Schools and research laboratories that own small collaborative arms need a force-controlled two-finger parallel gripper. Students use it to pick up eggs, fruit, cups and small boxes, so it must close gently, hold securely and be safe to touch. The user must be able to read jaw position, speed and load on the gripper, and to work it by hand there without a program. Fingertips wear or get swapped for special ones, so users must be able to change them with a hand tool. It works indoors and dry, at 10 to 35 °C, and will be knocked against tables.

It bolts to an arm flange to ISO 9409-1-50-4-M6: four M6 threads on a 50 mm circle, a 31.5 mm centring recess and a 6 mm dowel hole. One cable with an eight-pole M8 plug brings 24 V, RS485, two inputs and two outputs.

| Target | Value |
|---|---|
| Yearly volume | 1,500 |
| Payload | 0.5 kg by friction (coefficient 0.6), twofold margin, any attitude |
| Jaw opening | 0 to 100 mm, pads parallel throughout |
| Grip force | settable; never above 50 N a pad, even stalled |
| Full stroke | 0.7 s at most |
| Repeatability | 0.5 mm |
| Life | 300,000 cycles |
| Mass on the arm, without cable | 340 g at most |
| Supply | 24 V, 22 W at most |
| Width, jaws fully open | 200 mm at most |
| Height, body top to fingertips | 175 mm at most |
| Depth from the arm's flange, without plug | 80 mm at most |
| Factory cost | 160 euros at most |

The designer's answer:

**What half a kilogram asks of the pads**

Two pads with friction 0.6 and a twofold margin must each press with 2 × 4.9 / (2 × 0.6) = 8.2 N. The arm may also hold the gripper upside down, where the work's weight pushes the fingers open. The other load case is a stalled motor, which must not press with more than 50 N a pad. The drive therefore has to be strong enough for the first case and weak enough for the second.

**Keeping the pads parallel over 100 mm**

Fingers on single pivots are cheapest, but they would tilt as they swing, and a cup would touch only one edge. Pads on a straight rail stay true, but with 50 mm of travel a side and 20 mm carriages the rail is 140 mm long. Ground rails are costly and dislike crumbs and dust. I hang each finger on two parallel links instead, with plain bushes in most pivots. The price is that the tips rise about 14 mm on the way to full opening, which the arm's program must allow for.

The links are 60 mm between pivots and swing from 10.6° inward to 40.5° outward. Links of 80 mm would need a third more torque than the 1.02 N m worked out below, which is more than the drive gives at its grip limit. With 50 mm links and the same gearing, one finger blocked alone would press with 58 N at full opening, even with the servo's current locked as described below.

On each finger the second pivot lies 26 mm outboard of the first and 22 mm above it. The lever between the two links is then 21.5 mm when shut and 34 mm when open, so the linkage stays far from a dead point.

**One motor for two fingers**

Two servos would double the heaviest bought part and its cost. One servo drives the right inner link, and toothed sectors at the roots carry the motion to the left one. Both roots stand 19 mm from the middle, which gives 38 teeth of module 1.

At the worst link angle the drive link needs 60 × 4.9 × √((2/0.6)² + 1) = 1,024 N mm. The servo is a 12 V type that stalls at 1.37 N m and 1.5 A. Coupled directly it would need about 1.25 A to hold, and its 8 Ω winding would turn 12 W into heat. A 12-tooth pinion on the 38-tooth sector multiplies the torque by 3.17. Limited to 0.42 A and with 90% efficiency, the servo now gives 1.09 N m, or at least 9 N a pad, for 1.4 W of heat.

Grip force is set by this current limit. Load cells in the fingers would be more exact, but they cost money and need wires across moving joints.

A wrong setting must not hurt anyone. At the full 1.5 A, one finger blocked alone would take the whole drive and press with up to 3.9 / (0.06 × 0.76) = 86 N. The servo's own current limit is therefore locked at 0.7 A before it is fitted. That leaves 3.9 × 0.7 / 1.5 = 1.82 N m at the drive link, and 40 N at such a finger.

**Teeth, shafts and pivots**

At the servo's full stall the pinion's teeth would carry 1.37 / 0.006 = 228 N. The pinion is stainless steel, turned and hobbed. The links are injection moulded in PBT-GF30 with their teeth, since cutting 25 teeth per gripper would strain the cost. With a 6.5 mm face and a form factor of 0.38, the moulded teeth would then see 228 / (6.5 × 0.38) = 92 MPa. With the current locked at 0.7 A they see 43 MPa at stall, and 26 MPa at the grip limit. The material breaks near 130 MPa and tires well below that, so a stall is still a rare event to be cut short by the controller, not a way of working.

Each inner link sits on a 6 mm dowel in two 686 ball bearings, one in each shell, so side loads on a finger go into the housing and not into the servo's shaft. A knock that forces the jaws open or shut still reaches the servo through the teeth. The pinion's far end runs in a fifth bearing.

The other pivots are 4 mm pins in flanged plastic bushes, two to an eye. In 300,000 cycles a pin slides about 2 × 0.89 × 600,000 mm, or 1.1 km. Pivot seats are reamed after moulding, because a drafted hole would let a pin lean.

**Fingers that can be turned over**

Finger, outer link and fingertip work the same either way up, so one mould of each serves both sides. The tip is a separate moulding on two M2.5 screws, reached from the gripping side. Its nitrile rubber pad is keyed and glued. Each pad toes in by 0.3°, to bear flat once the grip has taken up the play.

**A housing in layers**

The links swing in a slot between two white PC shells. The servo stands in front of them, then come the board, the display and a cover with three keys. Only the servo's back lies in a pocket; the rest stands in air that enters through the link slot. At 1,500 a year moulding suits these shapes, with 2.5 mm walls and ribs of 1.5 mm. Bearing and pin seats are machined afterwards in one set-up per shell.

**Getting at the flange bolts**

Mounted end-on, the gripper would stand over 150 mm off the flange. It therefore mounts by its back, and then the 50 mm bolt circle lies hidden behind an 80 mm body. I split the mount. An aluminium adapter is bolted to the arm first, with its M6 heads in the open. A cup on the gripper slides over it and takes three M3 screws from the side. The dowel lets it go on one way only.

**Board and wiring**

The M8 socket is soldered to the main board. The board makes 12 V for the servo and 3.3 V for the logic, and carries the RS485 link, inputs, outputs and key switches. A three-core lead runs to the servo and a flexible tail to the display. No wire crosses a moving joint.

**Assembly and service**

1. Lock the servo's current limit at 0.7 A, and a spare servo's too. Melt the inserts and press the bearings into the front shell, then fit servo, pinion, both inner links, ear pins and outer links.
2. Close the rear shell, which centres the pinion, and only then tighten the servo.
3. Fit the board, plug in the servo and hook on the cover. Two long screws from behind hold the cover.
4. Pin on the fingers, then screw on the cup.

Screws have nylon patches, because liquid threadlocker cracks PC.

**Check against the brief**

- Volume: moulding, turning and bought parts suit 1,500 a year.
- Payload: to be tested. By calculation the drive gives 1.09 N m against 1.02 N m at the worst angle. The margin beyond the twofold one is only 6%, and it is gone if gears and pivots fall below about 85% efficiency. The 0.42 A limit must then rise.
- Opening: met, 0 to 100 mm, parallel but for the toe-in.
- Grip force: settable by current. Stalled at the locked 0.7 A it is 15 N with plumb links and 20 N at full opening, or 22 N if friction vanished. One finger blocked alone takes the whole drive, up to 1.82 / (0.06 × 0.76) = 40 N, or 44 N without friction. That the 50 N limit holds isn't shown yet: about 13% is left for the spread of the servo's torque per ampere and of its current limit. Both must be had from its maker, and the lock set lower if they need more. The parts are sized for a shared grip, so a finger blocked alone is to be tested too. The peak when moving jaws strike something hard is to be tested. How finely it can be set for an egg is to be tested, because gear friction blurs the current reading.
- Stroke: not shown yet. 51° at 100°/s is 0.51 s, which leaves 0.19 s of the 0.7 s for starting and stopping. The pinion turns at 53 rpm and the servo can do 100. The locked current slows the start, so both ramps must be worked out with the motor's inertia, and the stroke is to be timed.
- Repeatability: to be tested. Tooth play alone is 0.22 mm at each pad and another 0.25 mm at the left one, so the controller approaches every position from one side.
- Life: to be tested, bushes and moulded teeth first.
- Mass: missed. I estimate 380 g: housing 101, wrist parts 73, flange fixings 20, servo and pinion 41, electronics 25, bearings and fixings 52, links and fingers 68. Of this, 62 g stay on the arm when the gripper comes off. The guards called for below add to it, and 2 mm housing walls would save at most 20 g. Can the buyer's arms carry the difference?
- Supply: met by calculation, 12 V × 0.7 A through a 90% converter is 9.3 W, plus 0.4 W for logic, against 22 W. What the two outputs feed comes on top, and must stay within the 12 W left.
- Width 176 mm of 200, height 154 mm of 175, depth 70 mm of 80 over the socket: met as drawn, but the guards must keep within these limits too.
- Flange and cable: met, with the standard's pattern and an eight-pole M8 socket.
- Display and hand operation: to be tested. The screen and three keys are there, but their software is not part of this design.
- Tip change: met, by two screws.
- Safe to touch: missed, and to be tested. The force at the pads is bounded, but the links are open and can pinch a finger between them. Each pair needs a guard too stiff to be pushed into the closing gaps, which must still let air reach the servo. Its shape has to be worked out over the whole 51° of swing, clear of the finger forks, and its mass with it.
- Surroundings: suited to dry rooms only, as nothing is sealed. For 35 °C the warming by servo and board has still to be worked out, with the guards in place. Resistance to knocks is to be tested.
- Cost: not costed; parts, moulds and assembly must be priced against the 160 euros before release. One servo, current sensing, moulded teeth and shared moulds serve it.

There is no brake. If the 24 V is cut, only gear friction holds the work, and a full load may slip. There is no stop button either; the arm must stop the gripper. A brake would hold the work through a stop, but a trapped finger too. The manual must therefore warn that a stop or a power cut can drop the work, and that nobody may reach under it. That doesn't save the work, so a question stays open: does the buyer accept the drop, or must the drive get a brake that can be released by hand?

**Pinched fingers**

The model that follows doesn't have the guards yet. They hold up its release, as do the pricing and the open checks above; the mass and the brake wait for the buyer's answers.

design.py (build123d, millimetres) builds the pieces and their assembly, and ends with product, the parts list, where each made piece names the folder of its shop programs. Its other words: bodies: what moves as one, the first standing still; joins: how the copies of a body hold; joints: a tree, each at 0 in the pose drawn; holds_by: the pair that keeps a setting, or hand, or load; stops: copies that meet at the end of a range; loops: pins that close a linkage; couples: gears, screws, belts and cables; followers: pushed along until they touch; cables: drawn only; order: each copy with the way it comes from, and how far; show: about six seconds of the product at work; stands: false if it is held, hung or bolted down; mounted: what a wall, door or bench holds; hosted: borne by the machine named in part_of; part_of: the larger machine; carries: the load of its use; yearly: how many are made in a year; spec: the ratings, loads, sizes and flows of such a product; drives: what moves each axis; tools: tool points with their payload. Part 1 of 2:

FILE: design.py
"""A force-controlled parallel gripper whose servo works two geared parallelograms through a pinion.

Pieces are drawn as seen from the screen: x across, y up, z toward the viewer.
The housing's origin lies midway between the ear pivots, in the plane in which the links swing.
An outline is a list of corners (x, y, radius).
"""
from functools import cache
from math import acos, asin, atan2, copysign, cos, degrees, hypot, pi, radians, sin, sqrt, tan

from build123d import *


# Linkage
EAR_X = 45  # ear pivot D, from the middle
LINK = 60  # between the pivots of every link
SPAN_X, SPAN_Y = 26, 22  # from B to C on a finger, and from A to D in the housing
ROOT_X, ROOT_Y = EAR_X - SPAN_X, -SPAN_Y  # root pivot A
PAD_FACE = 8  # from B to the gripping face
OPENING = 100
POSE = 10.2  # link angle from plumb, outward
SHUT = degrees(asin((PAD_FACE - ROOT_X) / LINK))
OPEN = degrees(asin((OPENING / 2 + PAD_FACE - ROOT_X) / LINK))
STOP = OPEN + 2  # the left root meets its post

# Mouldings
WALL, RIB = 2.5, 1.5
DRAFT, FINE_DRAFT = 1.5, 0.6  # outer walls; ribs, bores and links
PLAY = 0.15  # round lips, keys and pocketed parts

# Pivots
LINK_HALF = 3.25  # half a link's thickness
PIN_D, BUSH_PLAY = 4, 0.04  # pins at B, C and D, and their play in a bush once that is pressed in
BUSH_SEAT, BUSH_LENGTH, BUSH_FLANGE_D, BUSH_FLANGE = 5.5, 3, 8, 0.75  # the seat is reamed H7
END_PLAY = 0.15  # on each side of a link
SLOT = LINK_HALF + BUSH_FLANGE + END_PLAY  # half the gap between the shells
FINGER_BORE = PIN_D - 0.01  # reamed tight, so that a sleeve stands still in the finger and runs in the bushes
EYE_R = 4.2
HEAD_D, HEAD_H, DOME_R = 6.8, 1.6, 4.8  # domed heads at B and C
SLEEVE_THREAD, SLEEVE_KEY, SLEEVE_SOCKET = 8, 2, 1.2
EAR_PIN_LENGTH, EAR_SEAT_Z = 14, 7.3  # shut in between two seats that take the longest pin of ISO 2338; the pins also dowel the shells
EAR_PIN_VIEW = 3  # the hole in which a pin's end shows
BEARING_BORE, BEARING_D, BEARING_W, BEARING_RING = 6, 13, 5, 8.2  # 686
BEARING_Z = 5  # near face of each bearing
SHAFT_END = BEARING_Z + BEARING_W
SEAT_D, SEAT_BOSS_D, SEAT_RELIEF_D, SEAT_LEAD = BEARING_D - 0.04, 17, 10.6, 0.4
SHAFT_FLOAT = 0.5  # room at each end of a link's shaft
FLOAT, PINION_FLOAT = 0.1, 0.3  # at each shoulder of a link; behind the pinion, which the servo locates
SHOULDER_D = BEARING_RING - 0.2  # touches the inner ring only
HUB_BORE, HUB_D = BEARING_BORE - 0.02, 12  # the shaft carries no torque, so a light, smooth press will do: 0.3% of strain
JOURNAL_D = BEARING_BORE - 0.02  # the pinion slides in its bearing, so that the rear shell lifts off

# Shells
EAR_Z, DECK_Z, BACK_Z = 8.2, 25, 12  # faces of the ears, of the front shell and of the rear shell
SHIELD = [(36.3, -46.6, 8), (36.3, -7.2, 5), (40.4, -2.4, 5), (33, 15.5, 35), (20, 27, 22)]  # raised body, right half
EARS = [(60.7, -8, 8), (43.7, 15.4, 10), (31, 17.8, 9), (24, 22.6, 2)]
CHEEKS = [(40, -54, 30), (40, -4, 12)]  # rim of the link slot
CHIN = [(21, -45, 17), (21, -9, 8)]  # where the cheeks' slope ends inside the body
SLOT_CUT = [(80, -80, 0), (80, 11, 0), (52, 11, 0), (37, 5.5, 0)]  # open to the links
CHEEK_Z, EAR_EDGE_R, EAR_BLEND_R, DECK_EDGE_R = 6.2, 1.2, 2.2, 1.5
EAR_HOLLOW = [(35.6, 1, 0), (35.6, 14.4, 1), (26, 16.8, 0)]  # cores the ears' roots
EAR_HOLE, EAR_HOLE_D = (40, 11), 5
LIP, LIP_H, LIP_FROM = 1, 1.5, 18.5  # tongue along the top seam
STOP_POST, TOP_POST, CHIN_POST, POST_D = (-25, -4.5), (0, 18.3), (0, -38.5), 7.2  # screw posts
M3_INSERT, M25_INSERT, M2_INSERT, INSERT_LENGTH, SHORT_INSERT = 4, 3.5, 3, 4, 3
POST_BORE, POST_CORE_D = 7, 4.2
SHELL_SCREW_Z = 6  # seat of the heads

# Screen cover
FACE_Z = 42
COVER_BASE = [(33.3, -45.5, 6.5), (33.3, 13.3, 7), (19, 22.6, 25)]
COVER_FACE = [(32.9, -45.1, 6.1), (32.9, 12, 6.5), (18, 20.5, 27)]
COVER_EDGE_R = 3
INNER_Z = FACE_Z - WALL
COVER_SLOPE = (COVER_BASE[2][1] - COVER_FACE[2][1]) / (INNER_Z - DECK_Z)  # of its top wall
COVER_SCREW, COVER_SCREW_LENGTH, TUBE_STEP_Z, TUBE_CONE = (23.5, 6), 35, 15, 0.25  # from the back, in closed posts that the links never reach
HOOK_X, HOOK_W, HOOK_Y, HOOK_Z, HOOK_TOP = 13, 6, -42.6, 35, 37.6  # two hooks hold the lower edge; their outer face and their catch
HOOK_ROOT, HOOK_TIP, BARB, HOOK_SLOT = 2.1, 1, 0.8, 1
SHUT_OFF = 3  # draft of the core's blades under the barbs, where they close on the cavity
BARB_ROOM, HOOK_ROOM = 0.25, 0.45  # in the cover's window, under the barb and over the tip
SCREEN_Y, WINDOW_W, WINDOW_H, WINDOW_R, WINDOW_T, VIEW = -16.8, 31.4, 32.4, 2.4, 1, 28.2
KEY_Y, KEY_PITCH, KEY_W, KEY_H, KEY_R, KEY_PROUD = -36.7, 12, 8.8, 4.6, 2.1, 0.6
KEY_FLANGE_W, KEY_FLANGE = 10.8, 1.2
KEY_GAP, SWITCH_TRAVEL = 0.25, 0.25  # the gap outlasts the tolerances of cover, key and switch
SOCKET_Y, WELL_D, WELL = 9.5, 13, 1.8
SOCKET_HOLE_D, SOCKET_AF = 8.4, 10  # M8 socket, IEC 61076-2-104, on the board; two ribs keep its hexagon from turning
PINHOLE, PINHOLE_D = (11.1, 5), 1.8
PLUG_LEAN, PLUG_AXIS_Z, PLUG_LENGTH = 4, 55, 28
CABLE_D = 4.7

# Board and display
BOARD_Z, BOARD_T = 36, 1.2  # its face toward the screen
BOARD_HALF = [(29.5, -40.3, 3), (29.5, 1, 1), (18.7, 1, 3), (18.7, 15.5, 3)]
PLUG_NOTCH = [(29.5, -31, 1), (20.5, -31, 1), (20.5, -16, 1), (29.5, -16, 1)]  # lets a finger reach the servo's plug
BOARD_SCREWS, BOARD_HOLE_D, BOARD_BOSS_D = [(26, -36), (26, -11)], 2.2, 5.6
KEY_PROP, TOP_PROP, PROP_D = (6, -39), (16.3, 10.8), 2.4  # bear the push on the keys and the service switches
DISPLAY_W, DISPLAY_H, DISPLAY_T, DISPLAY_X = 33.7, 31.5, 2.1, -1.1  # 1.54 inch, its ledge to the left
CUSHION, CUSHION_R, CUSHION_T = 26, 2, 2
SWITCH_W, SWITCH_BODY, SWITCH_H, PLUNGER_D, PLUNGER_FOOT = 5.2, 1.1, 1.5, 2, 0.45
SERVICE_H = 3  # reset and boot switches, worked by a pin through the pin holes
SERVO_HEADER, TAIL_SOCKET = (16.7, -23.5), (-23.5, -22)
CONTACT_R, CONTACT_STEP, CONTACT_D, CONTACT_HOLE_D = 2, 48, 0.6, 0.8  # the socket's solder pins

# Gears
MODULE, PRESSURE_ANGLE = 1, 20
TEETH, PINION_TEETH, PINION_SHIFT = 2 * ROOT_X // MODULE, 12, 0.35
SECTOR_THINNING, PINION_THINNING = 0.04, 0.02  # backlash 0.08 between the sectors and 0.07 at the pinion
DRIVE_TEETH, IDLER_TEETH = (-11.75, 15), (-6.25, 10)  # the first tooth, in pitches past the line of the roots, and how many
PINION_ANGLE, PINION_HALF = 117, 3.75  # seen from the right root; half its width
PINION_CENTRES = MODULE * ((TEETH + PINION_TEETH) / 2 + PINION_SHIFT)
PINION = (round(ROOT_X + PINION_CENTRES * cos(radians(PINION_ANGLE)), 3), round(ROOT_Y + PINION_CENTRES * sin(radians(PINION_ANGLE)), 3))
RATIO = TEETH / PINION_TEETH
HUB_R, LINK_WALL, LINK_POCKET, RIM_R = 11.8, 2.5, 4, 15
LINK_RIB, RIB_PITCH, SPINE_X = 1.8, 11, 2
STOP_FACE = (STOP_POST[0] + ROOT_X) * sin(radians(STOP)) + (STOP_POST[1] - ROOT_Y) * cos(radians(STOP)) - POST_D / 2

# Servo
SERVO_L, SERVO_W, SERVO_H, SERVO_NOSE, SERVO_Z = 34, 20, 23, 9.5, 4.4
SERVO_X, SERVO_Y = PINION[0] + SERVO_NOSE - SERVO_L / 2, PINION[1]
SERVO_BACK = SERVO_Z + SERVO_H
SERVO_HOLES = [(SERVO_X + x, SERVO_Y + y) for x in (-14, 14) for y in (-7, 7)]
POCKET_WALL, GUIDE_Z, GUIDE_X = 1.7, 11, 9  # a shallow pocket holds its back; below that it stands in free air between ribs
POCKET_TOP = SERVO_BACK + POCKET_WALL
LEAD_X, LEAD_WINDOW, CORE_D = -6, (8.5, 9.5), 1  # its flat lead, three cores of AWG 26
TROUGH_FROM, TROUGH_TO, TROUGH_H = 5, 18, 2.5  # the lead is pressed in between two ribs on the deck
SPLINE_D, SPLINE_TEETH, SPLINE_DEPTH, SPLINE_LENGTH, SPLINE_THREAD = 5.9, 25, 0.3, 3.35, 7
SPLINE_SOCKET, SPLINE_PILOT_D, SPLINE_PILOT, SPLINE_HOLE_D, SPLINE_HEAD_ROOM = 3.6, 5.2, 4.6, 3.2, 7

# Links, hanging plumb from their upper pivot, outboard to the right
OUTER_LINK = [(7.1, 5.6, 5.6), (-6.9, 5.6, 5.2), (-1.1, -15, 45), (-0.7, -37.5, 22), (-7.5, -48.2, 7), (-7.6, -59.3, 4),
              (-2.4, -64.2, 4), (3.8, -64.2, 4.1), (10.1, -27, 190)]
INNER_LINK = [(-15.8, STOP_FACE, 3), (-15.8, -6, 6), (-10.3, -20.5, 30), (-4.2, -55.5, 12), (-4.2, -64.2, 4.15), (2, -64.2, 4.15),
              (11, -53.5, 8), (14.8, -44.3, 3), (12.2, -28, 55), (18.1, 1.5, 8), (18.1, STOP_FACE, 1)]
HUMP_RECESS, HUMP_DEPTH = [(7.6, -38.8, 0.6), (10, -58, 0), (20, -58, 0), (20, -38, 0)], 0.7
CHANNEL_HALF, CHANNEL_END = 1.1, 4.4  # cored into the outer link's inner edge

# Fingers, about pivot B
FINGER_HALF = 7
SEAM_Y, TONGUE_X, TONGUE_Y, TONGUE_FACE = -8.7, 0.3, -15.8, -7.1
FINGER = [(TONGUE_FACE, TONGUE_Y - 0.1, 0.3), (TONGUE_X, TONGUE_Y, 0.3), (TONGUE_X, SEAM_Y, 0.3), (14.7, SEAM_Y - 0.2, 0.3), (20.7, 7.3, 60), (24.4, 15.1, 5),
          (31.9, 21.5, 4.15), (26.5, 27.9, 4.15), (-4.2, 1.9, EYE_R), (-4.2, -7.7, 1.5), (TONGUE_FACE, -10.5, 1)]
FORK = [(-30, -5.7, 0), (13.6, -5.2, 2), (18.6, 8, 30), (20.8, 12.6, 0.8), (32, 12.8, 0), (32, 29, 0), (-30, 30, 0)]  # room for both links
TIP_FACE, TIP_END = -6.5, -45.4
TIP = [(TIP_FACE, TIP_END, 0), (1.3, TIP_END + 0.1, 1), (6.7, -37.8, 22), (11.2, -18.5, 45), (15.4, -7, 0), (TIP_FACE, -7, 0)]
TIP_SEAT = [(TIP_FACE - 2, TONGUE_Y - 0.2, 0), (TONGUE_X, TONGUE_Y - 0.05, 0), (TONGUE_X, SEAM_Y, 0.4),
            (17.3, SEAM_Y - 0.24, 0), (17.3, -5, 0), (TIP_FACE - 2, -5, 0)]  # the step that the finger's tongue lies in
TIP_HOLLOW = [(TIP_FACE, -41, 0), (1.8, -41, 0), (4.7, -36.8, 15), (9.5, -16.5, 0), (TIP_FACE, -16.5, 0)]  # how deep the cells behind the pad go
TIP_SCREW_Y, TIP_SCREW_Z, TIP_SCREW_SEAT = -12.3, 3.4, -3.2
CELL_TOP, CELL_LENGTH, CELL_W, CELL_Z = -17.1, 22.6, 4, 2.8
PAD_TOP, PAD_LENGTH, PAD_W, PAD_KEY = -16.1, 24.5, 13, 2
TOE_IN = 0.3  # of each pad, so that it bears flat once the grip has taken up the pivots' play
EJECTOR, EJECTOR_D, EJECTOR_DEPTH = (18.9, 15.9), 5, 0.15  # round mark on one cheek
FORK_AT_B = SLOT + SPAN_X * tan(radians(FINE_DRAFT))  # the fork widens with its slide's draft

# Wrist adapter for a flange to ISO 9409-1-50-4-M6
WRIST_Y, BOLT_CIRCLE, BOLT_HOLE_D, BOLT_SINK_D, DOWEL_D, DOWEL_LENGTH = -10, 50, 6.6, 13.44, 6, 14
SPIGOT_D, SPIGOT, ADAPTER_BORE = 31.48, 2, 24
ADAPTER_T, ADAPTER_RECESS_D, ADAPTER_RECESS = 6.5, 34, 3.5
# The adapter is bolted to the arm first. The cup on the gripper's back slides over it and its dowel, and is screwed to it from the side.
CUP_D, CUP_BORE, CUP_FLOOR, CUP_RIM, CUP_HOLE = 71, 65, 3, 6, 40
ADAPTER_D, DOWEL_SLOT_W = CUP_BORE - 0.06, DOWEL_D + 0.05  # sliding fits, with room for the anodising
SLOT_TRAVEL, DOWEL_LEAD, PEG_LEAD = 0.5, 0.3, 0.5  # dowel and peg only clock the cup: they stand in radial slots, whose widths hold +-0.02
SIDE_SCREWS, SIDE_SCREW_Z = (20, 160, 270), 3  # their angles, and their height over the floor
SIDE_FLAT, SIDE_HOLE_D, SIDE_THREAD, SIDE_DRILLED = 35.1, 3.2, 7, 8.5
CUP_SCREW, CUP_SCREW_HOLE_D, CUP_SINK_D, ACCESS_D = (11, 24), 3.4, 6.72, 6  # the access holes let the cover's screws through
PILOT_H, PILOT_PLAY, PEG, PEG_D = 2, 0.1, (-25, 0), 4  # a ring on the rear shell centres the cup and a peg clocks it

UP = (Align.CENTER, Align.CENTER, Align.MIN)
DOWN = (Align.CENTER, Align.CENTER, Align.MAX)


def both(*points):
    """Each point and its mirror image across the middle."""
    return [(side * x, y) for x, y in points for side in (1, -1)]


def from_rear(*points):
    """Points of the housing, for a piece that is turned over."""
    return [(-x, y) for x, y in points]


POSTS = [STOP_POST, TOP_POST, CHIN_POST]
ROOTS = both((ROOT_X, ROOT_Y))
KEYS = [(k * KEY_PITCH, KEY_Y) for k in (-1, 0, 1)]
CUP_HOLES = both(CUP_SCREW, (CUP_SCREW[0], -CUP_SCREW[1]))
ACCESS_HOLES = both((COVER_SCREW[0], COVER_SCREW[1] - WRIST_Y))
FLANGE_BOLTS = [(BOLT_CIRCLE / 2 * cos(a), BOLT_CIRCLE / 2 * sin(a)) for a in map(radians, (45, 135, 225, 315))]
DOWEL = (0, BOLT_CIRCLE / 2)
WRIST_SCREWS = [(x, WRIST_Y + y) for x, y in CUP_HOLES]
CONTACTS = [(CONTACT_R * sin(a), -CONTACT_R * cos(a)) for a in (radians(k * CONTACT_STEP) for k in range(-3, 4))] + [(0, 0)]


def level(z):
    return Plane.XY.offset(z)


def whole(half):
    """A symmetric outline from its right half."""
    return half + [(-x, y, r) for x, y, r in reversed(half)]


def outline(corners, z=0, inset=0):
    """The face inside anticlockwise rounded corners, at height z, drawn in all round by inset."""
    points, runs = [Vector(x, y, z) for x, y, _ in corners], []
    for k, point in enumerate(points):
        come, go = (point - points[k - 1]).normalized(), (points[(k + 1) % len(points)] - point).normalized()
        turn, left = acos(come.dot(go)), 1 if come.cross(go).Z > 0 else -1
        inward = (go - come).normalized()
        corner = point + inward * (left * inset / cos(turn / 2))
        r = max(corners[k][2] - left * inset, 0.2) if corners[k][2] else 0
        runs.append((corner - come * r * tan(turn / 2), corner + inward * r * (1 / cos(turn / 2) - 1), corner + go * r * tan(turn / 2)))
    edges = []
    for run, following in zip(runs, runs[1:] + runs[:1]):
        if run[0] != run[2]:
            edges.append(Edge.make_three_point_arc(*run))
        edges.append(Edge.make_line(run[2], following[0]))
    return Face(Wire(edges))


def lean(height, draft=DRAFT):
    """How far a drafted wall draws in over a height."""
    return abs(height) * tan(radians(draft))


def drafted(corners, z0, z1, draft=DRAFT, inset=0):
    """The two sections of a body that narrows from z0 to z1."""
    return [outline(corners, z0, inset), outline(corners, z1, inset + lean(z1 - z0, draft))]


def slab(corners, half, draft=FINE_DRAFT):
    """The three sections of a plate that is widest in its middle plane, where its mould parts."""
    return [outline(corners, z, lean(z, draft)) for z in (-half, 0, half)]


def box_corners(x, y, width, height, r):
    return [(x + i * width / 2, y + j * height / 2, r) for i, j in ((1, -1), (1, 1), (-1, 1), (-1, -1))]


def post(places, d, z0, z1, mode=Mode.ADD, draft=FINE_DRAFT):
    """Round bosses or cored holes from their root at z0 to their end at z1, where they are d across."""
    radii = (d / 2 + lean(z1 - z0, draft), d / 2)
    with Locations(*[(x, y, min(z0, z1)) for x, y in places]):
        if draft:
            Cone(*(radii if z1 > z0 else radii[::-1]), abs(z1 - z0), align=UP, mode=mode)
        else:
            Cylinder(d / 2, abs(z1 - z0), align=UP, mode=mode)


def bore(places, d, z0, z1):
    """Straight holes between two heights."""
    post(places, d, z0, z1, Mode.SUBTRACT, draft=0)


def insert_holes(places, d, z0, z1):
    """Cored holes for heat-set inserts, d across at the mouth z0."""
    post(places, d - 2 * lean(z1 - z0, FINE_DRAFT), z0, z1, Mode.SUBTRACT)


def lead_in(places, d, z, way, size=0.3):
    """Chamfers the mouths of holes that open at z toward way, +1 or -1."""
    post(places, d, z, z - way * size, Mode.SUBTRACT, draft=45)


def rib(start, end, z0, z1, thickness=RIB):
    """A drafted rib between two points, from its root at z0 to its crest at z1."""
    a, b = Vector(*start), Vector(*end)
    side = (b - a).normalized().cross(Vector(0, 0, thickness / 2))
    loft(drafted([(p.X, p.Y, 0) for p in (a + side, b + side, b - side, a - side)], z1, z0, -FINE_DRAFT), ruled=True)


# Housing

@cache
def shell_blank(depth):
    """What both shells share: raised body, ears, cheeks and chin, hollow and cut back for the links."""
    with BuildPart() as shield:
        loft(drafted(whole(SHIELD), 0, depth), ruled=True)
        fillet(shield.edges().group_by(Axis.Z)[-1], DECK_EDGE_R)
    with BuildPart() as chin:
        loft([*drafted(whole(CHEEKS), 0, CHEEK_Z), outline(whole(CHIN), depth - 0.5)], ruled=True)
        fillet(chin.edges().filter_by(Plane.XY).filter_by_position(Axis.Z, CHEEK_Z - 0.01, CHEEK_Z + 0.01), EAR_EDGE_R)
    with BuildPart() as blank:
        loft(drafted(whole(EARS), 0, EAR_Z), ruled=True)
        fillet(blank.edges().group_by(Axis.Z)[-1], EAR_EDGE_R)
        add(shield.part)
        on_ears = blank.edges().filter_by(Plane.XY).filter_by_position(Axis.Z, EAR_Z - 0.01, EAR_Z + 0.01)
        fillet([e for e in on_ears if shield.part.distance_to(e @ 0.5) < 0.001], EAR_BLEND_R)
        add(chin.part)
        loft(drafted(whole(SHIELD), 0, depth - WALL, inset=WALL), ruled=True, mode=Mode.SUBTRACT)
        loft([*drafted(whole(CHEEKS), 0, CHEEK_Z - 1, inset=WALL), outline(whole(CHIN), depth - WALL - 0.4, WALL - 0.8)], ruled=True, mode=Mode.SUBTRACT)
        loft(drafted(whole(SLOT_CUT), -1, SLOT), ruled=True, mode=Mode.SUBTRACT)
        loft(drafted(whole(EAR_HOLLOW), 0, EAR_Z - WALL), ruled=True, mode=Mode.SUBTRACT)
        post(both(EAR_HOLE), EAR_HOLE_D, EAR_Z, 0, Mode.SUBTRACT)
        post(both((EAR_X, 0)), EAR_PIN_VIEW, EAR_Z, EAR_SEAT_Z, Mode.SUBTRACT)
        bore(both((EAR_X, 0)), PIN_D, SLOT, EAR_SEAT_Z)
        lead_in(both((EAR_X, 0)), PIN_D, SLOT, -1)
    return blank.part


def seam_lip(z0, z1, play):
    """The tongue on the inner half of the top seam; with play, the rebate that takes it."""
    with BuildPart() as lip:
        loft(drafted(whole(SHIELD), z0, z1, inset=WALL - LIP - play), ruled=True)
        loft(drafted(whole(SHIELD), z0, z1, -DRAFT, inset=WALL + 3 * play), ruled=True, mode=Mode.SUBTRACT)
        with Locations((0, LIP_FROM - play, 0)):
            Box(2 * EAR_X, EAR_X, 4 * LIP_H, align=(Align.CENTER, Align.MIN, Align.CENTER), mode=Mode.INTERSECT)
    return lip.part


def bearing_seats(places, floor):
    """Bosses for 686 bearings, with a shoulder for the outer ring only. The seats are bored after moulding."""
    post(places, SEAT_BOSS_D, floor, BEARING_Z - SEAT_LEAD)
    bore(places, SEAT_D, BEARING_Z - SEAT_LEAD, SHAFT_END)
    lead_in(places, SEAT_D, BEARING_Z - SEAT_LEAD, -1, SEAT_LEAD)
    post(places, SEAT_RELIEF_D, SHAFT_END, max(floor, SHAFT_END + SHAFT_FLOAT), Mode.SUBTRACT)


def hook_slot(x):
    """The three sections of the slot through which the mould's core reaches under a hook's barb; above the deck it closes on the cavity."""
    tip = box_corners(x, HOOK_Y - HOOK_SLOT / 2, HOOK_W + 1, HOOK_SLOT, 0)
    return [outline(tip, HOOK_Z), *drafted(tip, DECK_Z, EAR_Z, -FINE_DRAFT, -lean(HOOK_Z - DECK_Z, SHUT_OFF))]


def hook(x):
    """A tapered arm on the deck; its barb catches 0.6 deep in a window of the cover's lower wall, and is pressed back from there."""
    side = [(HOOK_Y, DECK_Z), (HOOK_Y + HOOK_ROOT, DECK_Z), (HOOK_Y + HOOK_TIP, HOOK_TOP), (HOOK_Y + 0.1, HOOK_TOP),
            (HOOK_Y - BARB, HOOK_Z + 0.4), (HOOK_Y - BARB, HOOK_Z), (HOOK_Y, HOOK_Z)]
    with BuildPart() as arm:
        extrude(Plane.YZ.offset(x) * outline([(y, z, 0) for y, z in side]), HOOK_W, both=True)
        loft(drafted(box_corners(x, HOOK_Y, HOOK_W, HOOK_W, 0), DECK_Z, HOOK_TOP, FINE_DRAFT), ruled=True, mode=Mode.INTERSECT)
    return arm.part


def make_front_shell():
    floor, board_back = DECK_Z - WALL, BOARD_Z - BOARD_T
    pocket = box_corners(SERVO_X, SERVO_Y, SERVO_L + 2 * PLAY, SERVO_W + 2 * PLAY, 1)
    with BuildPart() as shell:
        add([shell_blank(DECK_Z), seam_lip(0, -LIP_H, 0)])
        # Ribs under the deck; five of them guide the servo
        for side in (1, -1):
            rib((side * (SERVO_L / 2 - 1), COVER_SCREW[1]), (side * 35.2, COVER_SCREW[1]), floor, GUIDE_Z)
            rib((side * GUIDE_X, SERVO_Y + SERVO_W / 2 - 1), (side * GUIDE_X, 25), floor, GUIDE_Z)
            rib((side * ROOT_X, ROOT_Y), (side * 34.6, ROOT_Y), floor, EAR_Z + 2)
            rib((side * ROOT_X, ROOT_Y), (side * ROOT_X, -44.6), floor, EAR_Z + 2)
        rib((0, SERVO_Y - SERVO_W / 2 + 1), CHIN_POST, floor, GUIDE_Z)
        rib(*ROOTS, floor, EAR_Z + 2)
        rib(TOP_POST, (0, 25), floor, EAR_Z + 2)
        rib(ROOTS[1], STOP_POST, floor, EAR_Z + 2)
        rib(STOP_POST, (-35.6, STOP_POST[1]), floor, EAR_Z + 2)
        bearing_seats(ROOTS, floor)
        post(ROOTS, 3, floor, SHAFT_END + SHAFT_FLOAT)  # keeps each shaft from walking out
        # Locating ribs and hooks for the cover
        for x, y in both((COVER_BASE[0][0] - WALL - PLAY - RIB / 2, 1)):
            rib((x, y - 5), (x, y + 5), DECK_Z, DECK_Z + LIP_H)
        low, high = COVER_BASE[0][1] + WALL + PLAY + RIB / 2, COVER_BASE[2][1] - WALL - COVER_SLOPE * LIP_H - PLAY - RIB / 2
        for start, end in (((-7, low), (7, low)), ((-10, high), (-4, high)), ((4, high), (10, high))):
            rib(start, end, DECK_Z, DECK_Z + LIP_H)
        for x in (HOOK_X, -HOOK_X):
            add(hook(x))
            loft(hook_slot(x), ruled=True, mode=Mode.SUBTRACT)
        # Pocket for the servo's back, standing forward into the cover, and the trough for its lead
        loft(drafted(pocket, DECK_Z, POCKET_TOP, FINE_DRAFT, -POCKET_WALL), ruled=True)
        loft(drafted(pocket, SERVO_BACK, GUIDE_Z - 1, -FINE_DRAFT), ruled=True, mode=Mode.SUBTRACT)
        loft(drafted(box_corners(LEAD_X, SERVO_Y, *LEAD_WINDOW, 1.5), SERVO_BACK, POCKET_TOP), ruled=True, mode=Mode.SUBTRACT)
        bore(SERVO_HOLES, 2.4, SERVO_BACK, POCKET_TOP)
        for y in (SERVO_HEADER[1] + side * (3 * CORE_D + RIB + 0.1) / 2 for side in (1, -1)):
            rib((TROUGH_FROM, y), (TROUGH_TO, y), DECK_Z, DECK_Z + TROUGH_H)
        # Pillars and props for the board
        post(both(*BOARD_SCREWS), BOARD_BOSS_D, DECK_Z, board_back)
        insert_holes(both(*BOARD_SCREWS), M2_INSERT, board_back, board_back - SHORT_INSERT)
        post(both(*BOARD_SCREWS), 2.3, board_back - SHORT_INSERT, DECK_Z + 1, Mode.SUBTRACT)
        post(both(KEY_PROP), PROP_D, DECK_Z, board_back)
        post(both(TOP_PROP), PROP_D, POCKET_TOP, board_back)
        # Screw posts, cored from under the cover; the left one is also the open stop
        post(POSTS + both(COVER_SCREW), POST_D, floor, 0)
        insert_holes(POSTS, M3_INSERT, 0, INSERT_LENGTH)
        post(POSTS, 3.3, INSERT_LENGTH, POST_BORE, Mode.SUBTRACT)
        post(POSTS, POST_CORE_D, DECK_Z, POST_BORE + WALL, Mode.SUBTRACT)
        post(both(COVER_SCREW), 3.8, 0, TUBE_STEP_Z, Mode.SUBTRACT)
        post(both(COVER_SCREW), 3.3, DECK_Z, TUBE_STEP_Z, Mode.SUBTRACT)
        post(both(COVER_SCREW), 3.3, TUBE_STEP_Z, TUBE_STEP_Z + TUBE_CONE, Mode.SUBTRACT, draft=45)
    return shell.part


REAR_POSTS = from_rear(*POSTS) + both(COVER_SCREW)
REAR_SEATS = ROOTS + from_rear(PINION)


def make_rear_shell():
    floor = BACK_Z - WALL
    stop, pinion = from_rear(STOP_POST, PINION)
    with BuildPart() as shell:
        add(shell_blank(BACK_Z))
        add(seam_lip(0, LIP_H + PLAY, PLAY), mode=Mode.SUBTRACT)
        rib(*ROOTS, floor, BEARING_Z + 1)
        rib(ROOTS[1], pinion, floor, BEARING_Z + 1)
        rib(ROOTS[0], stop, floor, BEARING_Z + 0.5)
        rib(pinion, stop, floor, BEARING_Z + 1)
        rib(pinion, both(COVER_SCREW)[1], floor, BEARING_Z + 1)
        for side in (1, -1):
            upper, lower = [(side * CUP_SCREW[0], WRIST_Y + y) for y in (CUP_SCREW[1], -CUP_SCREW[1])]
            rib((side * ROOT_X, ROOT_Y), (side * ROOT_X, -45), floor, BEARING_Z + 1.5)
            rib((side * ROOT_X, ROOT_Y), (side * 35, ROOT_Y), floor, BEARING_Z + 1.5)
            rib((side * ROOT_X, ROOT_Y), lower, floor, BEARING_Z + 0.5)
            rib(lower, CHIN_POST, floor, BEARING_Z + 0.5)
            rib(upper, TOP_POST, floor, BEARING_Z + 0.5)
            rib(upper, (side * COVER_SCREW[0], COVER_SCREW[1]), floor, BEARING_Z + 0.5)
        bearing_seats(REAR_SEATS, floor)
        post([pinion], SPLINE_HEAD_ROOM, SHAFT_END, BACK_Z, Mode.SUBTRACT)
        post(REAR_POSTS, POST_D, SHELL_SCREW_Z - WALL, 0)
        post(REAR_POSTS, POST_D + 2, floor, SHELL_SCREW_Z - WALL)
        post(REAR_POSTS, 6, BACK_Z, SHELL_SCREW_Z, Mode.SUBTRACT)
        post(REAR_POSTS, 3.3, 0, SHELL_SCREW_Z, Mode.SUBTRACT)
        # Seat of the adapter's cup
        post(WRIST_SCREWS, POST_D, floor, BEARING_Z - SEAT_LEAD)
        insert_holes(WRIST_SCREWS, M3_INSERT, BACK_Z, BACK_Z - INSERT_LENGTH)
        post(WRIST_SCREWS, 3.3, BACK_Z - INSERT_LENGTH, BACK_Z - 5.8, Mode.SUBTRACT)
        pilot_d = CUP_HOLE - PILOT_PLAY - 2 * lean(PILOT_H, FINE_DRAFT)
        post([(0, WRIST_Y)], pilot_d, BACK_Z, BACK_Z + PILOT_H)
        post([(0, WRIST_Y)], pilot_d - 2 * RIB, BACK_Z + PILOT_H, BACK_Z, Mode.SUBTRACT, DRAFT)
        post([(PEG[0], WRIST_Y + PEG[1])], PEG_D - PILOT_PLAY, BACK_Z, BACK_Z + PILOT_H)
    return shell.part


def hook_window(x):
    """The two sections of a window for a hook, from inside the cover's lower wall to well outside it."""
    low, high = HOOK_Z - BARB_ROOM, HOOK_TOP + HOOK_ROOM
    window = box_corners(x, (low + high) / 2, HOOK_W + 0.6, high - low, 0)
    return [Plane.XZ * face for face in drafted(window, -HOOK_Y, -HOOK_Y + 2 * WALL, -FINE_DRAFT)]


def make_screen_cover():
    with BuildPart() as room:
        loft([outline(whole(COVER_BASE), DECK_Z, WALL), outline(whole(COVER_FACE), INNER_Z, WALL - 0.1)], ruled=True)
        fillet(room.edges().group_by(Axis.Z)[-1], 1)
    with BuildPart() as cover:
        loft([outline(whole(COVER_BASE), DECK_Z), outline(whole(COVER_FACE), FACE_Z)], ruled=True)
        fillet(cover.edges().group_by(Axis.Z)[-1], COVER_EDGE_R)
        add(room.part, mode=Mode.SUBTRACT)
        # Window, keys, socket and pin holes
        loft(drafted(box_corners(0, SCREEN_Y, WINDOW_W + 2 * PLAY, WINDOW_H + 2 * PLAY, WINDOW_R + PLAY), FACE_Z - WINDOW_T, FACE_Z, -DRAFT), ruled=True, mode=Mode.SUBTRACT)
        loft(drafted(box_corners(0, SCREEN_Y, VIEW, VIEW, 0.5), INNER_Z, FACE_Z, -DRAFT), ruled=True, mode=Mode.SUBTRACT)
        for x, y in KEYS:
            loft(drafted(box_corners(x, y, KEY_W + 2 * PLAY, KEY_H + 2 * PLAY, KEY_R + PLAY), INNER_Z, FACE_Z, -DRAFT), ruled=True, mode=Mode.SUBTRACT)
        post([(0, SOCKET_Y)], WELL_D + 3, INNER_Z, INNER_Z - WELL, draft=DRAFT)
        post([(0, SOCKET_Y)], WELL_D, FACE_Z, FACE_Z - WELL, Mode.SUBTRACT, DRAFT)
        bore([(0, SOCKET_Y)], SOCKET_HOLE_D, INNER_Z - WELL, FACE_Z - WELL)
        lead_in([(0, SOCKET_Y)], SOCKET_HOLE_D, INNER_Z - WELL, -1)
        for x, y in both(((SOCKET_AF + RIB) / 2 + 2 * PLAY, SOCKET_Y)):
            rib((x, y - 3), (x, y + 3), INNER_Z - WELL, BOARD_Z + 0.4)
        bore(both(PINHOLE), PINHOLE_D, INNER_Z, FACE_Z)
        # Bosses for the cover's screws, and windows for the hooks in its underside
        post(both(COVER_SCREW), POST_D, INNER_Z, DECK_Z)
        for x, y in both(COVER_SCREW):
            rib((x, y), (copysign(COVER_FACE[0][0] - 2, x), y), INNER_Z, DECK_Z + 2 * LIP_H)
        insert_holes(both(COVER_SCREW), M3_INSERT, DECK_Z, DECK_Z + INSERT_LENGTH)
        post(both(COVER_SCREW), 3.3, DECK_Z + INSERT_LENGTH, INNER_Z, Mode.SUBTRACT)
        for x in (HOOK_X, -HOOK_X):
            loft(hook_window(x), ruled=True, mode=Mode.SUBTRACT)
    return cover.part


def make_key():
    """Its flange lies behind the cover at z = 0; the pin under it works the switch."""
    with BuildPart() as key:
        loft(drafted(box_corners(0, 0, KEY_W, KEY_H, KEY_R), 0, WALL + KEY_PROUD), ruled=True)
        fillet(key.edges().group_by(Axis.Z)[-1], 0.6)
        loft(drafted(box_corners(0, 0, KEY_FLANGE_W, KEY_H + 0.2, 0.8), 0, -KEY_FLANGE), ruled=True)
        post(both((KEY_W / 4 + 0.1, 0)), 2, -KEY_FLANGE, WALL + KEY_PROUD - 1.4, Mode.SUBTRACT)
        post([(0, 0)], 1.8, -KEY_FLANGE, BOARD_Z + SWITCH_H + KEY_GAP - INNER_Z, draft=3)
    return key.part


def make_window():
    with BuildPart() as window:
        with BuildSketch():
            RectangleRounded(WINDOW_W, WINDOW_H, WINDOW_R)
        extrude(amount=WINDOW_T)
    return window.part


def make_display_cushion():
    with BuildPart() as cushion:
        with BuildSketch():
            RectangleRounded(CUSHION, CUSHION, CUSHION_R)
        extrude(amount=CUSHION_T)
    return cushion.part


# Seen from the rear, where the board's parts are
BOARD = [(-x, y, r) for x, y, r in reversed(whole(BOARD_HALF)[:1] + PLUG_NOTCH + whole(BOARD_HALF)[1:])]


def make_main_board():
    """Its parts face the rear; the switches, the M8 socket and the display's socket are on its underside."""
    with BuildPart() as board:
        extrude(outline(BOARD), BOARD_T)
        bore(both(*BOARD_SCREWS), BOARD_HOLE_D, 0, BOARD_T)
        bore([(x, SOCKET_Y + y) for x, y in CONTACTS], CONTACT_HOLE_D, 0, BOARD_T)
    return board.part


# Mount

def turned(profile):
    """A solid of revolution about z from its half section (r, z)."""
    revolve(Plane.XZ * Face(Wire.make_polygon(profile)), Axis.Z)


def sideways(r, z):
    """The places of the three side screws, each looking outward along its z."""
    return [Rot(0, 0, angle) * Pos(r, 0, z) * Rot(0, 90, 0) for angle in SIDE_SCREWS]


def radial_slot(place, width, z):
    """The section of a short slot that points at the cup's axis."""
    with BuildSketch(level(z)) as slot:
        with Locations(place):
            SlotCenterToCenter(SLOT_TRAVEL, width, rotation=degrees(atan2(place[1], place[0])))
    return slot.sketch


EDGE = 0.4  # chamfers and lead-ins of the turned pieces
ADAPTER_RIM = [(ADAPTER_D / 2 - EDGE, 0), (ADAPTER_D / 2, EDGE), (ADAPTER_D / 2, ADAPTER_T - EDGE), (ADAPTER_D / 2 - EDGE, ADAPTER_T)]
ADAPTER_SPIGOT = [(SPIGOT_D / 2, ADAPTER_T), (SPIGOT_D / 2, ADAPTER_T + SPIGOT - EDGE), (SPIGOT_D / 2 - EDGE, ADAPTER_T + SPIGOT)]
ADAPTER_INSIDE = [(ADAPTER_BORE / 2, ADAPTER_T + SPIGOT), (ADAPTER_BORE / 2, ADAPTER_RECESS), (ADAPTER_RECESS_D / 2, ADAPTER_RECESS), (ADAPTER_RECESS_D / 2, 0)]
CUP_TOP = CUP_FLOOR + CUP_RIM
CUP_OUTSIDE = [(CUP_D / 2 - EDGE, 0), (CUP_D / 2, EDGE), (CUP_D / 2, CUP_TOP - EDGE), (CUP_D / 2 - EDGE, CUP_TOP)]
CUP_INSIDE = [(CUP_BORE / 2 + EDGE, CUP_TOP), (CUP_BORE / 2, CUP_TOP - EDGE), (CUP_BORE / 2, CUP_FLOOR), (CUP_HOLE / 2, CUP_FLOOR), (CUP_HOLE / 2, EDGE), (CUP_HOLE / 2 + EDGE, 0)]


def make_wrist_adapter():
    """Stays on the arm's flange; its M6 heads are sunk in the face that the cup covers."""
    with BuildPart() as adapter:
        turned(ADAPTER_RIM + ADAPTER_SPIGOT + ADAPTER_INSIDE)
        bore([DOWEL], DOWEL_D, 0, ADAPTER_T)
        lead_in([DOWEL], DOWEL_D, 0, -1)
        bore(FLANGE_BOLTS, BOLT_HOLE_D, 0, ADAPTER_T)
        lead_in(FLANGE_BOLTS, BOLT_HOLE_D, 0, -1, (BOLT_SINK_D - BOLT_HOLE_D) / 2)
        with Locations(*sideways(ADAPTER_D / 2, SIDE_SCREW_Z)):
            Cylinder(3 / 2, SIDE_THREAD, align=DOWN, mode=Mode.SUBTRACT)
            Cylinder(2.5 / 2, SIDE_DRILLED, align=DOWN, mode=Mode.SUBTRACT)
    return adapter.part


def make_adapter_cup():
    """Stays on the gripper; the adapter's dowel clocks it, so that it goes on one way only."""
    with BuildPart() as cup:
        turned(CUP_OUTSIDE + CUP_INSIDE)
        for place, width in ((DOWEL, DOWEL_SLOT_W), (PEG, PEG_D)):
            extrude(radial_slot(place, width, 0), CUP_FLOOR, mode=Mode.SUBTRACT)
        extrude(radial_slot(DOWEL, DOWEL_SLOT_W + 2 * DOWEL_LEAD, CUP_FLOOR), -DOWEL_LEAD, taper=45, mode=Mode.SUBTRACT)
        lead_in([PEG], PEG_D, 0, -1, PEG_LEAD)
        bore(ACCESS_HOLES, ACCESS_D, 0, CUP_FLOOR)
        bore(CUP_HOLES, CUP_SCREW_HOLE_D, 0, CUP_FLOOR)
        lead_in(CUP_HOLES, CUP_SCREW_HOLE_D, CUP_FLOOR, 1, (CUP_SINK_D - CUP_SCREW_HOLE_D) / 2)
        with Locations(*sideways(SIDE_FLAT, CUP_FLOOR + SIDE_SCREW_Z)):
            Box(2 * SIDE_SCREW_Z, CUP_D / 4, 1, align=UP, mode=Mode.SUBTRACT)  # flat under the head
            Cylinder(SIDE_HOLE_D / 2, (CUP_D - CUP_BORE) / 2 + 0.5, align=DOWN, mode=Mode.SUBTRACT)
    return cup.part


# Gears and links

def polar(r, angle, z=0):
    return Vector(r * cos(angle), r * sin(angle), z)


def tooth_edges(teeth, first, count, thinning, shift=0):
    """Involute teeth with round roots, anticlockwise; the first of them stands that many pitches past -x."""
    alpha, pitch_r = radians(PRESSURE_ANGLE), MODULE * teeth / 2
    base_r, root_r, tip_r = pitch_r * cos(alpha), pitch_r + (shift - 1.25) * MODULE, pitch_r + (shift + 1) * MODULE
    at_base = (MODULE * (pi / 2 + 2 * shift * tan(alpha)) - thinning) / (2 * pitch_r) + tan(alpha) - alpha
    low, high = (sqrt((r / base_r) ** 2 - 1) for r in (max(root_r + 0.4 * MODULE, base_r + 0.02), tip_r))
    radii = [base_r * hypot(1, low + (high - low) * k / 5) for k in range(6)]
    flank = [(r, at_base - tan(acos(base_r / r)) + acos(base_r / r)) for r in radii]
    edges, pitch = [], 2 * pi / teeth
    for middle in (pi + (first + k) * pitch for k in range(count)):
        up, down = ([polar(r, middle + side * half) for r, half in flank[::-side]] for side in (-1, 1))
        edges += [Edge.make_spline(up), Edge.make_three_point_arc(up[-1], polar(tip_r, middle), down[0]), Edge.make_spline(down),
                  Edge.make_three_point_arc(down[-1], polar(root_r, middle + pitch / 2), polar(flank[0][0], middle + pitch - flank[0][1]))]
    return edges


def gear_sector(first, count):
    """A sector of teeth that runs back into the link's hub."""
    edges = tooth_edges(TEETH, first, count, SECTOR_THINNING)[:-1]
    heel, head = polar(HUB_R - 1, radians(235)), polar(HUB_R - 1, pi + (first - 2.5) * 2 * pi / TEETH)
    return Face(Wire([*edges, *Wire.make_polygon([edges[-1] @ 1, heel, (0, 0), head, edges[0] @ 0], close=False).edges()]))


def spline(z0, z1, mode=Mode.ADD):
    """The servo's 25-tooth spline."""
    extrude(Face(Wire.make_polygon([(x, y, z0) for x, y in SPLINE])), z1 - z0, dir=(0, 0, 1), mode=mode)


SPLINE = [tuple(polar(SPLINE_D / 2 - SPLINE_DEPTH * (k % 2), k * pi / SPLINE_TEETH))[:2] for k in range(2 * SPLINE_TEETH)]
PINION_TIP_R = MODULE * (PINION_TEETH / 2 + 1 + PINION_SHIFT)
PINION_JOURNAL = [(JOURNAL_D / 2 - EDGE, -SHAFT_END), (JOURNAL_D / 2, EDGE - SHAFT_END), (JOURNAL_D / 2, PINION_FLOAT - BEARING_Z),
                  (SHOULDER_D / 2, PINION_FLOAT - BEARING_Z), (SHOULDER_D / 2, -PINION_HALF)]


def make_pinion():
    """Sits on the servo's spline, drawn up to its shoulder by one screw; its far end runs in a bearing in the rear shell"""
    with BuildPart() as pinion:
        extrude(Face(Wire(tooth_edges(PINION_TEETH, 0, PINION_TEETH, PINION_THINNING, PINION_SHIFT))), PINION_HALF, both=True)
        turned([(0, -SHAFT_END), *PINION_JOURNAL, (0, -PINION_HALF)])
        bore([(0, 0)], SPLINE_HOLE_D, -SHAFT_END, PINION_HALF)
        bore([(0, 0)], SPLINE_PILOT_D, PINION_HALF - SPLINE_PILOT, PINION_HALF)
        spline(PINION_HALF - SPLINE_SOCKET, PINION_HALF, Mode.SUBTRACT)
    return pinion.part


def bush_seat(place, half):
    bore([place], BUSH_SEAT, -half, half)
    for side in (1, -1):
        lead_in([place], BUSH_SEAT, side * half, side)


EYE_HALF = LINK_HALF + FORK_AT_B - SLOT
HUB_HALF = BEARING_Z - FLOAT


def inner_link(first_tooth, teeth):
    """The right-hand inner link, cored from the rear. Its mould parts at that face, so no seam crosses the straight teeth."""
    sector = [180 + (first_tooth + k + 0.5) * 360 / TEETH for k in range(teeth)]
    with BuildSketch() as pockets:
        add(outline(INNER_LINK, 0, LINK_WALL))
        Polygon((0, 0), *[tuple(polar(RIM_R, radians(a)))[:2] for a in sector], align=None)
        Circle(HUB_R - LINK_WALL)
        Circle(HUB_D / 2, mode=Mode.SUBTRACT)
        with Locations((0, -LINK)):
            Circle(EYE_R + 0.6, mode=Mode.SUBTRACT)
        with Locations(*[(0, -k * RIB_PITCH) for k in range(1, 5)]):
            Rectangle(LINK, LINK_RIB, mode=Mode.SUBTRACT)
        with PolarLocations(ROOT_X / 2, 3, 100, 80, endpoint=True):
            Rectangle(ROOT_X, LINK_RIB, mode=Mode.SUBTRACT)
        with Locations((SPINE_X, -2 * RIB_PITCH)):
            Rectangle(LINK_RIB, 4 * RIB_PITCH, mode=Mode.SUBTRACT)
    with BuildPart() as link:
        loft(drafted(INNER_LINK, -LINK_HALF, LINK_HALF, FINE_DRAFT), ruled=True)
        extrude(gear_sector(first_tooth, teeth), LINK_HALF, both=True)
        post([(0, 0)], 2 * HUB_R, -LINK_HALF, LINK_HALF)
        loft(drafted(HUMP_RECESS, LINK_HALF - HUMP_DEPTH, LINK_HALF, -10), ruled=True, mode=Mode.SUBTRACT)
        for face in pockets.faces():
            if face.area > 10:
                extrude(face.moved(Pos(0, 0, -LINK_HALF)), LINK_POCKET, dir=(0, 0, 1), taper=1, mode=Mode.SUBTRACT)
        for side in (1, -1):
            post([(0, -LINK)], BUSH_FLANGE_D - 0.2, side * LINK_HALF, side * EYE_HALF, draft=0)
            post([(0, 0)], SHOULDER_D, side * LINK_HALF, side * HUB_HALF)
        bush_seat((0, -LINK), EYE_HALF)
        bore([(0, 0)], HUB_BORE, -HUB_HALF, HUB_HALF)
        lead_in([(0, 0)], HUB_BORE, HUB_HALF, 1)
    return link.part


def make_drive_link():
    """Its sector meshes with the pinion above and with the idler link beside it."""
    return inner_link(*DRIVE_TEETH)


def make_idler_link():
    with BuildPart() as link:
        add(inner_link(*IDLER_TEETH).mirror(Plane.YZ))
    return link.part


def channel():
    """The slot that keeps the outer link's walls even, with the room that its slide passes through."""
    half, reach = LINK / 2 - CHANNEL_END, 30
    with BuildPart() as blade:
        with BuildSketch(Plane.YZ.offset(EYE_R + 3)):
            with Locations((-LINK / 2, 0)):
                RectangleRounded(2 * half, 2 * CHANNEL_HALF, 0.5)
        extrude(amount=-reach, taper=-FINE_DRAFT)
        back = [(x - LINK_WALL, y, r) for x, y, r in (OUTER_LINK[-2], OUTER_LINK[-1], OUTER_LINK[0])]
        extrude(outline([(-reach, back[0][1], 0), (*back[0][:2], 0), back[1], (*back[2][:2], 0), (-reach, back[2][1], 0)]), LINK_HALF, both=True, mode=Mode.INTERSECT)
    return blade.part


def make_outer_link():
    with BuildPart() as link:
        loft(slab(OUTER_LINK, LINK_HALF), ruled=True)
        chamfer(link.faces().filter_by(Plane.XY).edges(), 0.3)
        add(channel(), mode=Mode.SUBTRACT)
        bush_seat((0, 0), LINK_HALF)
        bush_seat((0, -LINK), LINK_HALF)
    return link.part


# Fingers

FINGER_PIVOTS = [(0, 0), (SPAN_X, SPAN_Y)]
TIP_SCREWS = [(TIP_SCREW_Y, side * TIP_SCREW_Z) for side in (1, -1)]


def fork_room():
    """The gap between a finger's cheeks, with the room that its slide passes through."""
    ends = [(x, FORK_AT_B - x * tan(radians(FINE_DRAFT)), 0) for x in (FORK[4][0], FORK[0][0])]
    with BuildPart() as room:
        extrude(outline(FORK), FINGER_HALF, both=True)
        extrude(Plane.XZ * outline(ends + [(x, -z, 0) for x, z, _ in ends[::-1]]), 2 * SPAN_Y, both=True, mode=Mode.INTERSECT)
    return room.part


def across_finger(d, x0, x1, draft=0, mode=Mode.SUBTRACT):
    """Holes along the two tip screws, d across at x0 and narrowing toward x1."""
    with BuildSketch(Plane.YZ.offset(x0)) as holes:
        with Locations(*TIP_SCREWS):
            Circle(d / 2)
    extrude(holes.sketch, x1 - x0, taper=draft, mode=mode)

def make_finger():
    with BuildPart() as finger:
        loft(slab(FINGER, FINGER_HALF), ruled=True)
        chamfer(finger.faces().filter_by(Plane.XY).edges(), 0.2)
        add(fork_room(), mode=Mode.SUBTRACT)
        bore(FINGER_PIVOTS, FINGER_BORE, -FINGER_HALF, FINGER_HALF)
        for side in (1, -1):
            lead_in(FINGER_PIVOTS, FINGER_BORE, side * FINGER_HALF, side)
        post([EJECTOR], EJECTOR_D, FINGER_HALF, FINGER_HALF - EJECTOR_DEPTH, Mode.SUBTRACT, DRAFT)
        across_finger(5, TONGUE_FACE, TIP_SCREW_SEAT, FINE_DRAFT)
        across_finger(2.8, TIP_SCREW_SEAT, TONGUE_X)
    return finger.part


def tip_cells(x0, x1, inset=0):
    """Two cells side by side behind the pad, narrowing from x0 to x1."""
    with BuildPart() as cells:
        for side in (1, -1):
            mouth = box_corners(CELL_TOP - CELL_LENGTH / 2, side * CELL_Z, CELL_LENGTH, CELL_W, 0.8)
            loft([Plane.YZ * face for face in drafted(mouth, x0, x1, FINE_DRAFT, inset)], ruled=True)
    return cells.part


def make_fingertip():
    reach = TIP[4][0]
    sides = [(reach, FINGER_HALF - lean(reach - TIP_FACE, FINE_DRAFT), 0), (TIP_FACE, FINGER_HALF, 0)]
    with BuildPart() as cells:
        add(tip_cells(TIP_FACE, reach))
        extrude(outline(TIP_HOLLOW), FINGER_HALF, both=True, mode=Mode.INTERSECT)
    with BuildPart() as tip:
        extrude(outline(TIP), FINGER_HALF, both=True)
        extrude(Plane.XZ * outline(sides + [(x, -z, 0) for x, z, _ in sides[::-1]]), -2 * TIP_END, both=True, mode=Mode.INTERSECT)
        chamfer([e for f in tip.faces() if abs(f.normal_at().Z) > 0.9 for e in f.edges() if e.center().X > TIP_FACE + 0.1], 0.3)
        loft(slab(TIP_SEAT, FINGER_HALF), ruled=True, mode=Mode.SUBTRACT)
        add(cells.part, mode=Mode.SUBTRACT)
        across_finger(M25_INSERT, 0, TONGUE_X + INSERT_LENGTH)
        across_finger(2.9, TONGUE_X + INSERT_LENGTH, 11.3, FINE_DRAFT)
    return tip.part


def make_pad():
    """Its two keys enter the fingertip's cells."""
    face = box_corners(PAD_TOP - PAD_LENGTH / 2, 0, PAD_LENGTH, PAD_W, 1)
    back, front = (Plane.YZ * section for section in drafted(face, TIP_FACE, -PAD_FACE, 3))
    with BuildPart() as pad:
        loft([back, front.rotate(Axis((-PAD_FACE, PAD_TOP - PAD_LENGTH, 0), (0, 0, 1)), -TOE_IN)], ruled=True)
        fillet(pad.faces().sort_by(Axis.X)[0].edges(), 0.4)
        add(tip_cells(TIP_FACE, TIP_FACE + PAD_KEY, 0.05))
    return pad.part


# Bought parts

def head_section():
    """Half the domed head of a sleeve or pivot screw, standing on z = 0."""
    with BuildSketch(Plane.XZ) as section:
        with BuildLine():
            Polyline((0, HEAD_H), (0, 0), (HEAD_D / 2, 0), (HEAD_D / 2, 0.4))
            RadiusArc((HEAD_D / 2, 0.4), (1.2, HEAD_H), -DOME_R)
            Line((1.2, HEAD_H), (0, HEAD_H))
        make_face()
    return section.sketch


def key_socket(key, z, depth):
    """A hexagon socket, down from z."""
    with BuildSketch(level(z)) as hexagon:
        RegularPolygon(key / 2, 6, major_radius=False)
    extrude(hexagon.sketch, -depth, mode=Mode.SUBTRACT)


SLEEVE_LENGTH = 2 * FINGER_HALF


def make_pivot_sleeve():
    """A binding post as long as the finger is wide: its screw seats on it and on the cheek at once, and cannot pinch the fork."""
    with BuildPart() as sleeve:
        turned([(0, 0), (0, -SLEEVE_LENGTH), (PIN_D / 2 - 0.2, -SLEEVE_LENGTH), (PIN_D / 2, 0.2 - SLEEVE_LENGTH), (PIN_D / 2, 0)])
        revolve(head_section(), Axis.Z)
        bore([(0, 0)], 3, -SLEEVE_LENGTH, SLEEVE_THREAD - SLEEVE_LENGTH)
        key_socket(SLEEVE_KEY, HEAD_H, SLEEVE_SOCKET)
    return sleeve.part


def make_dowel(d, length):
    """ISO 2338."""
    with BuildPart() as dowel:
        Cylinder(d / 2, length, align=UP)
        chamfer(dowel.edges().filter_by(GeomType.CIRCLE), d / 10)
    return dowel.part


def make_bush():
    """Drawn as pressed in. Its flange takes the thrust, and is shut in between the link and the fork or ear."""
    bore_r, end = (PIN_D + BUSH_PLAY) / 2, BUSH_FLANGE - BUSH_LENGTH
    with BuildPart() as bush:
        turned([(bore_r, BUSH_FLANGE), (bore_r, end), (BUSH_SEAT / 2 - 0.25, end), (BUSH_SEAT / 2, end + 0.5), (BUSH_SEAT / 2, 0),
                (BUSH_FLANGE_D / 2, 0), (BUSH_FLANGE_D / 2, BUSH_FLANGE)])
    return bush.part


def make_screw(d, length, head_d, head_h, key=0):
    """A hexagon socket screw, or without a key size a cross-recessed pan head."""
    with BuildPart() as screw:
        turned([(0, 0), (0, -length), (0.38 * d, -length), (d / 2, 0.12 * d - length), (d / 2, 0)])
        Cylinder(head_d / 2, head_h, align=UP)
        fillet(screw.edges().group_by(Axis.Z)[-1], head_h * (0.1 if key else 0.5))
        with BuildSketch(level(head_h)):
            if key:
                RegularPolygon(key / 2, 6, major_radius=False)
            else:
                Rectangle(head_d / 2, d / 4)
                Rectangle(d / 4, head_d / 2)
        extrude(amount=-0.6 * head_h, mode=Mode.SUBTRACT)
    return screw.part


def make_button_screw(d, length, head_d, head_h, key):
    """ISO 7380."""
    with BuildPart() as screw:
        turned([(0, head_h), (0, -length), (0.38 * d, -length), (d / 2, 0.12 * d - length), (d / 2, 0), (head_d / 2, 0), (head_d / 2, head_h)])
        fillet(screw.edges().filter_by(GeomType.CIRCLE).group_by(Axis.Z)[-1], head_h - 0.25)
        key_socket(key, head_h, 0.6 * head_h)
    return screw.part


def make_countersunk_screw(d, length, key):
    """ISO 10642; the top of its head lies at z = 0."""
    with BuildPart() as screw:
        turned([(0, 0), (0, -length), (0.4 * d, -length), (d / 2, 0.1 * d - length), (d / 2, -0.62 * d), (1.12 * d, 0)])
        key_socket(key, 0, 0.44 * d)
    return screw.part


def make_pivot_screw():
    with BuildPart() as screw:
        turned([(0, 0), (0, -6), (1.15, -6), (1.5, -5.65), (1.5, 0)])
        revolve(head_section(), Axis.Z)
        key_socket(SLEEVE_KEY, HEAD_H, SLEEVE_SOCKET)
    return screw.part


def make_ring(bore_d, d, z0, z1):
    """A heat-set insert, or one ring of a ball bearing."""
    with BuildPart() as ring:
        post([(0, 0)], d, z0, z1, draft=0)
        bore([(0, 0)], bore_d, z0, z1)
    return ring.part


def make_servo_case():
    """Holds the motor, the 345:1 gears, the magnetic encoder and the driver. Drawn in its place."""
    with BuildPart() as case:
        extrude(outline(box_corners(SERVO_X, SERVO_Y, SERVO_L, SERVO_W, 2), SERVO_Z), SERVO_H)
        chamfer(case.faces().filter_by(Plane.XY).edges(), 0.4)
        post([PINION], 13, SERVO_Z, SERVO_Z - 0.4, draft=0)
        bore([PINION], 8.05, SERVO_Z - 0.4, SERVO_Z + 6)
        bore(SERVO_HOLES, 2, SERVO_BACK - 5, SERVO_BACK)
        with Locations((LEAD_X, SERVO_Y, SERVO_BACK)):  # where its lead comes out
            Box(4, 2, 3, mode=Mode.SUBTRACT)
    return case.part


SPLINE_END = PINION_HALF - SPLINE_LENGTH


def make_servo_output():
    with BuildPart() as output:
        post([(0, 0)], 8, PINION_HALF, SERVO_Z + 6, draft=0)
        spline(SPLINE_END, PINION_HALF)
        bore([(0, 0)], 3, SPLINE_END, SPLINE_END + SPLINE_THREAD)
    return output.part


def make_display():
    with BuildPart() as display:
        Box(DISPLAY_W, DISPLAY_H, DISPLAY_T, align=DOWN)
    return display.part


def make_switch():
    with BuildPart() as switch:
        Box(SWITCH_W, SWITCH_W, SWITCH_BODY, align=UP)
        bore([(0, 0)], PLUNGER_D + 0.1, PLUNGER_FOOT - SWITCH_TRAVEL, SWITCH_BODY)
    return switch.part


def make_switch_plunger(height=SWITCH_H):
    with BuildPart() as plunger:
        post([(0, 0)], PLUNGER_D, PLUNGER_FOOT, height, draft=0)
    return plunger.part


def make_header(width, depth, height):
    """A side-entry socket on the board, open toward +y, with a keyway in its roof."""
    with BuildPart() as header:
        Box(width, depth, height, align=UP)
        with Locations((0, 1, 0.5)):
            Box(width - 1.9, depth, height - 1.1, align=UP, mode=Mode.SUBTRACT)
            Box(2.1, depth, height, align=UP, mode=Mode.SUBTRACT)
    return header.part
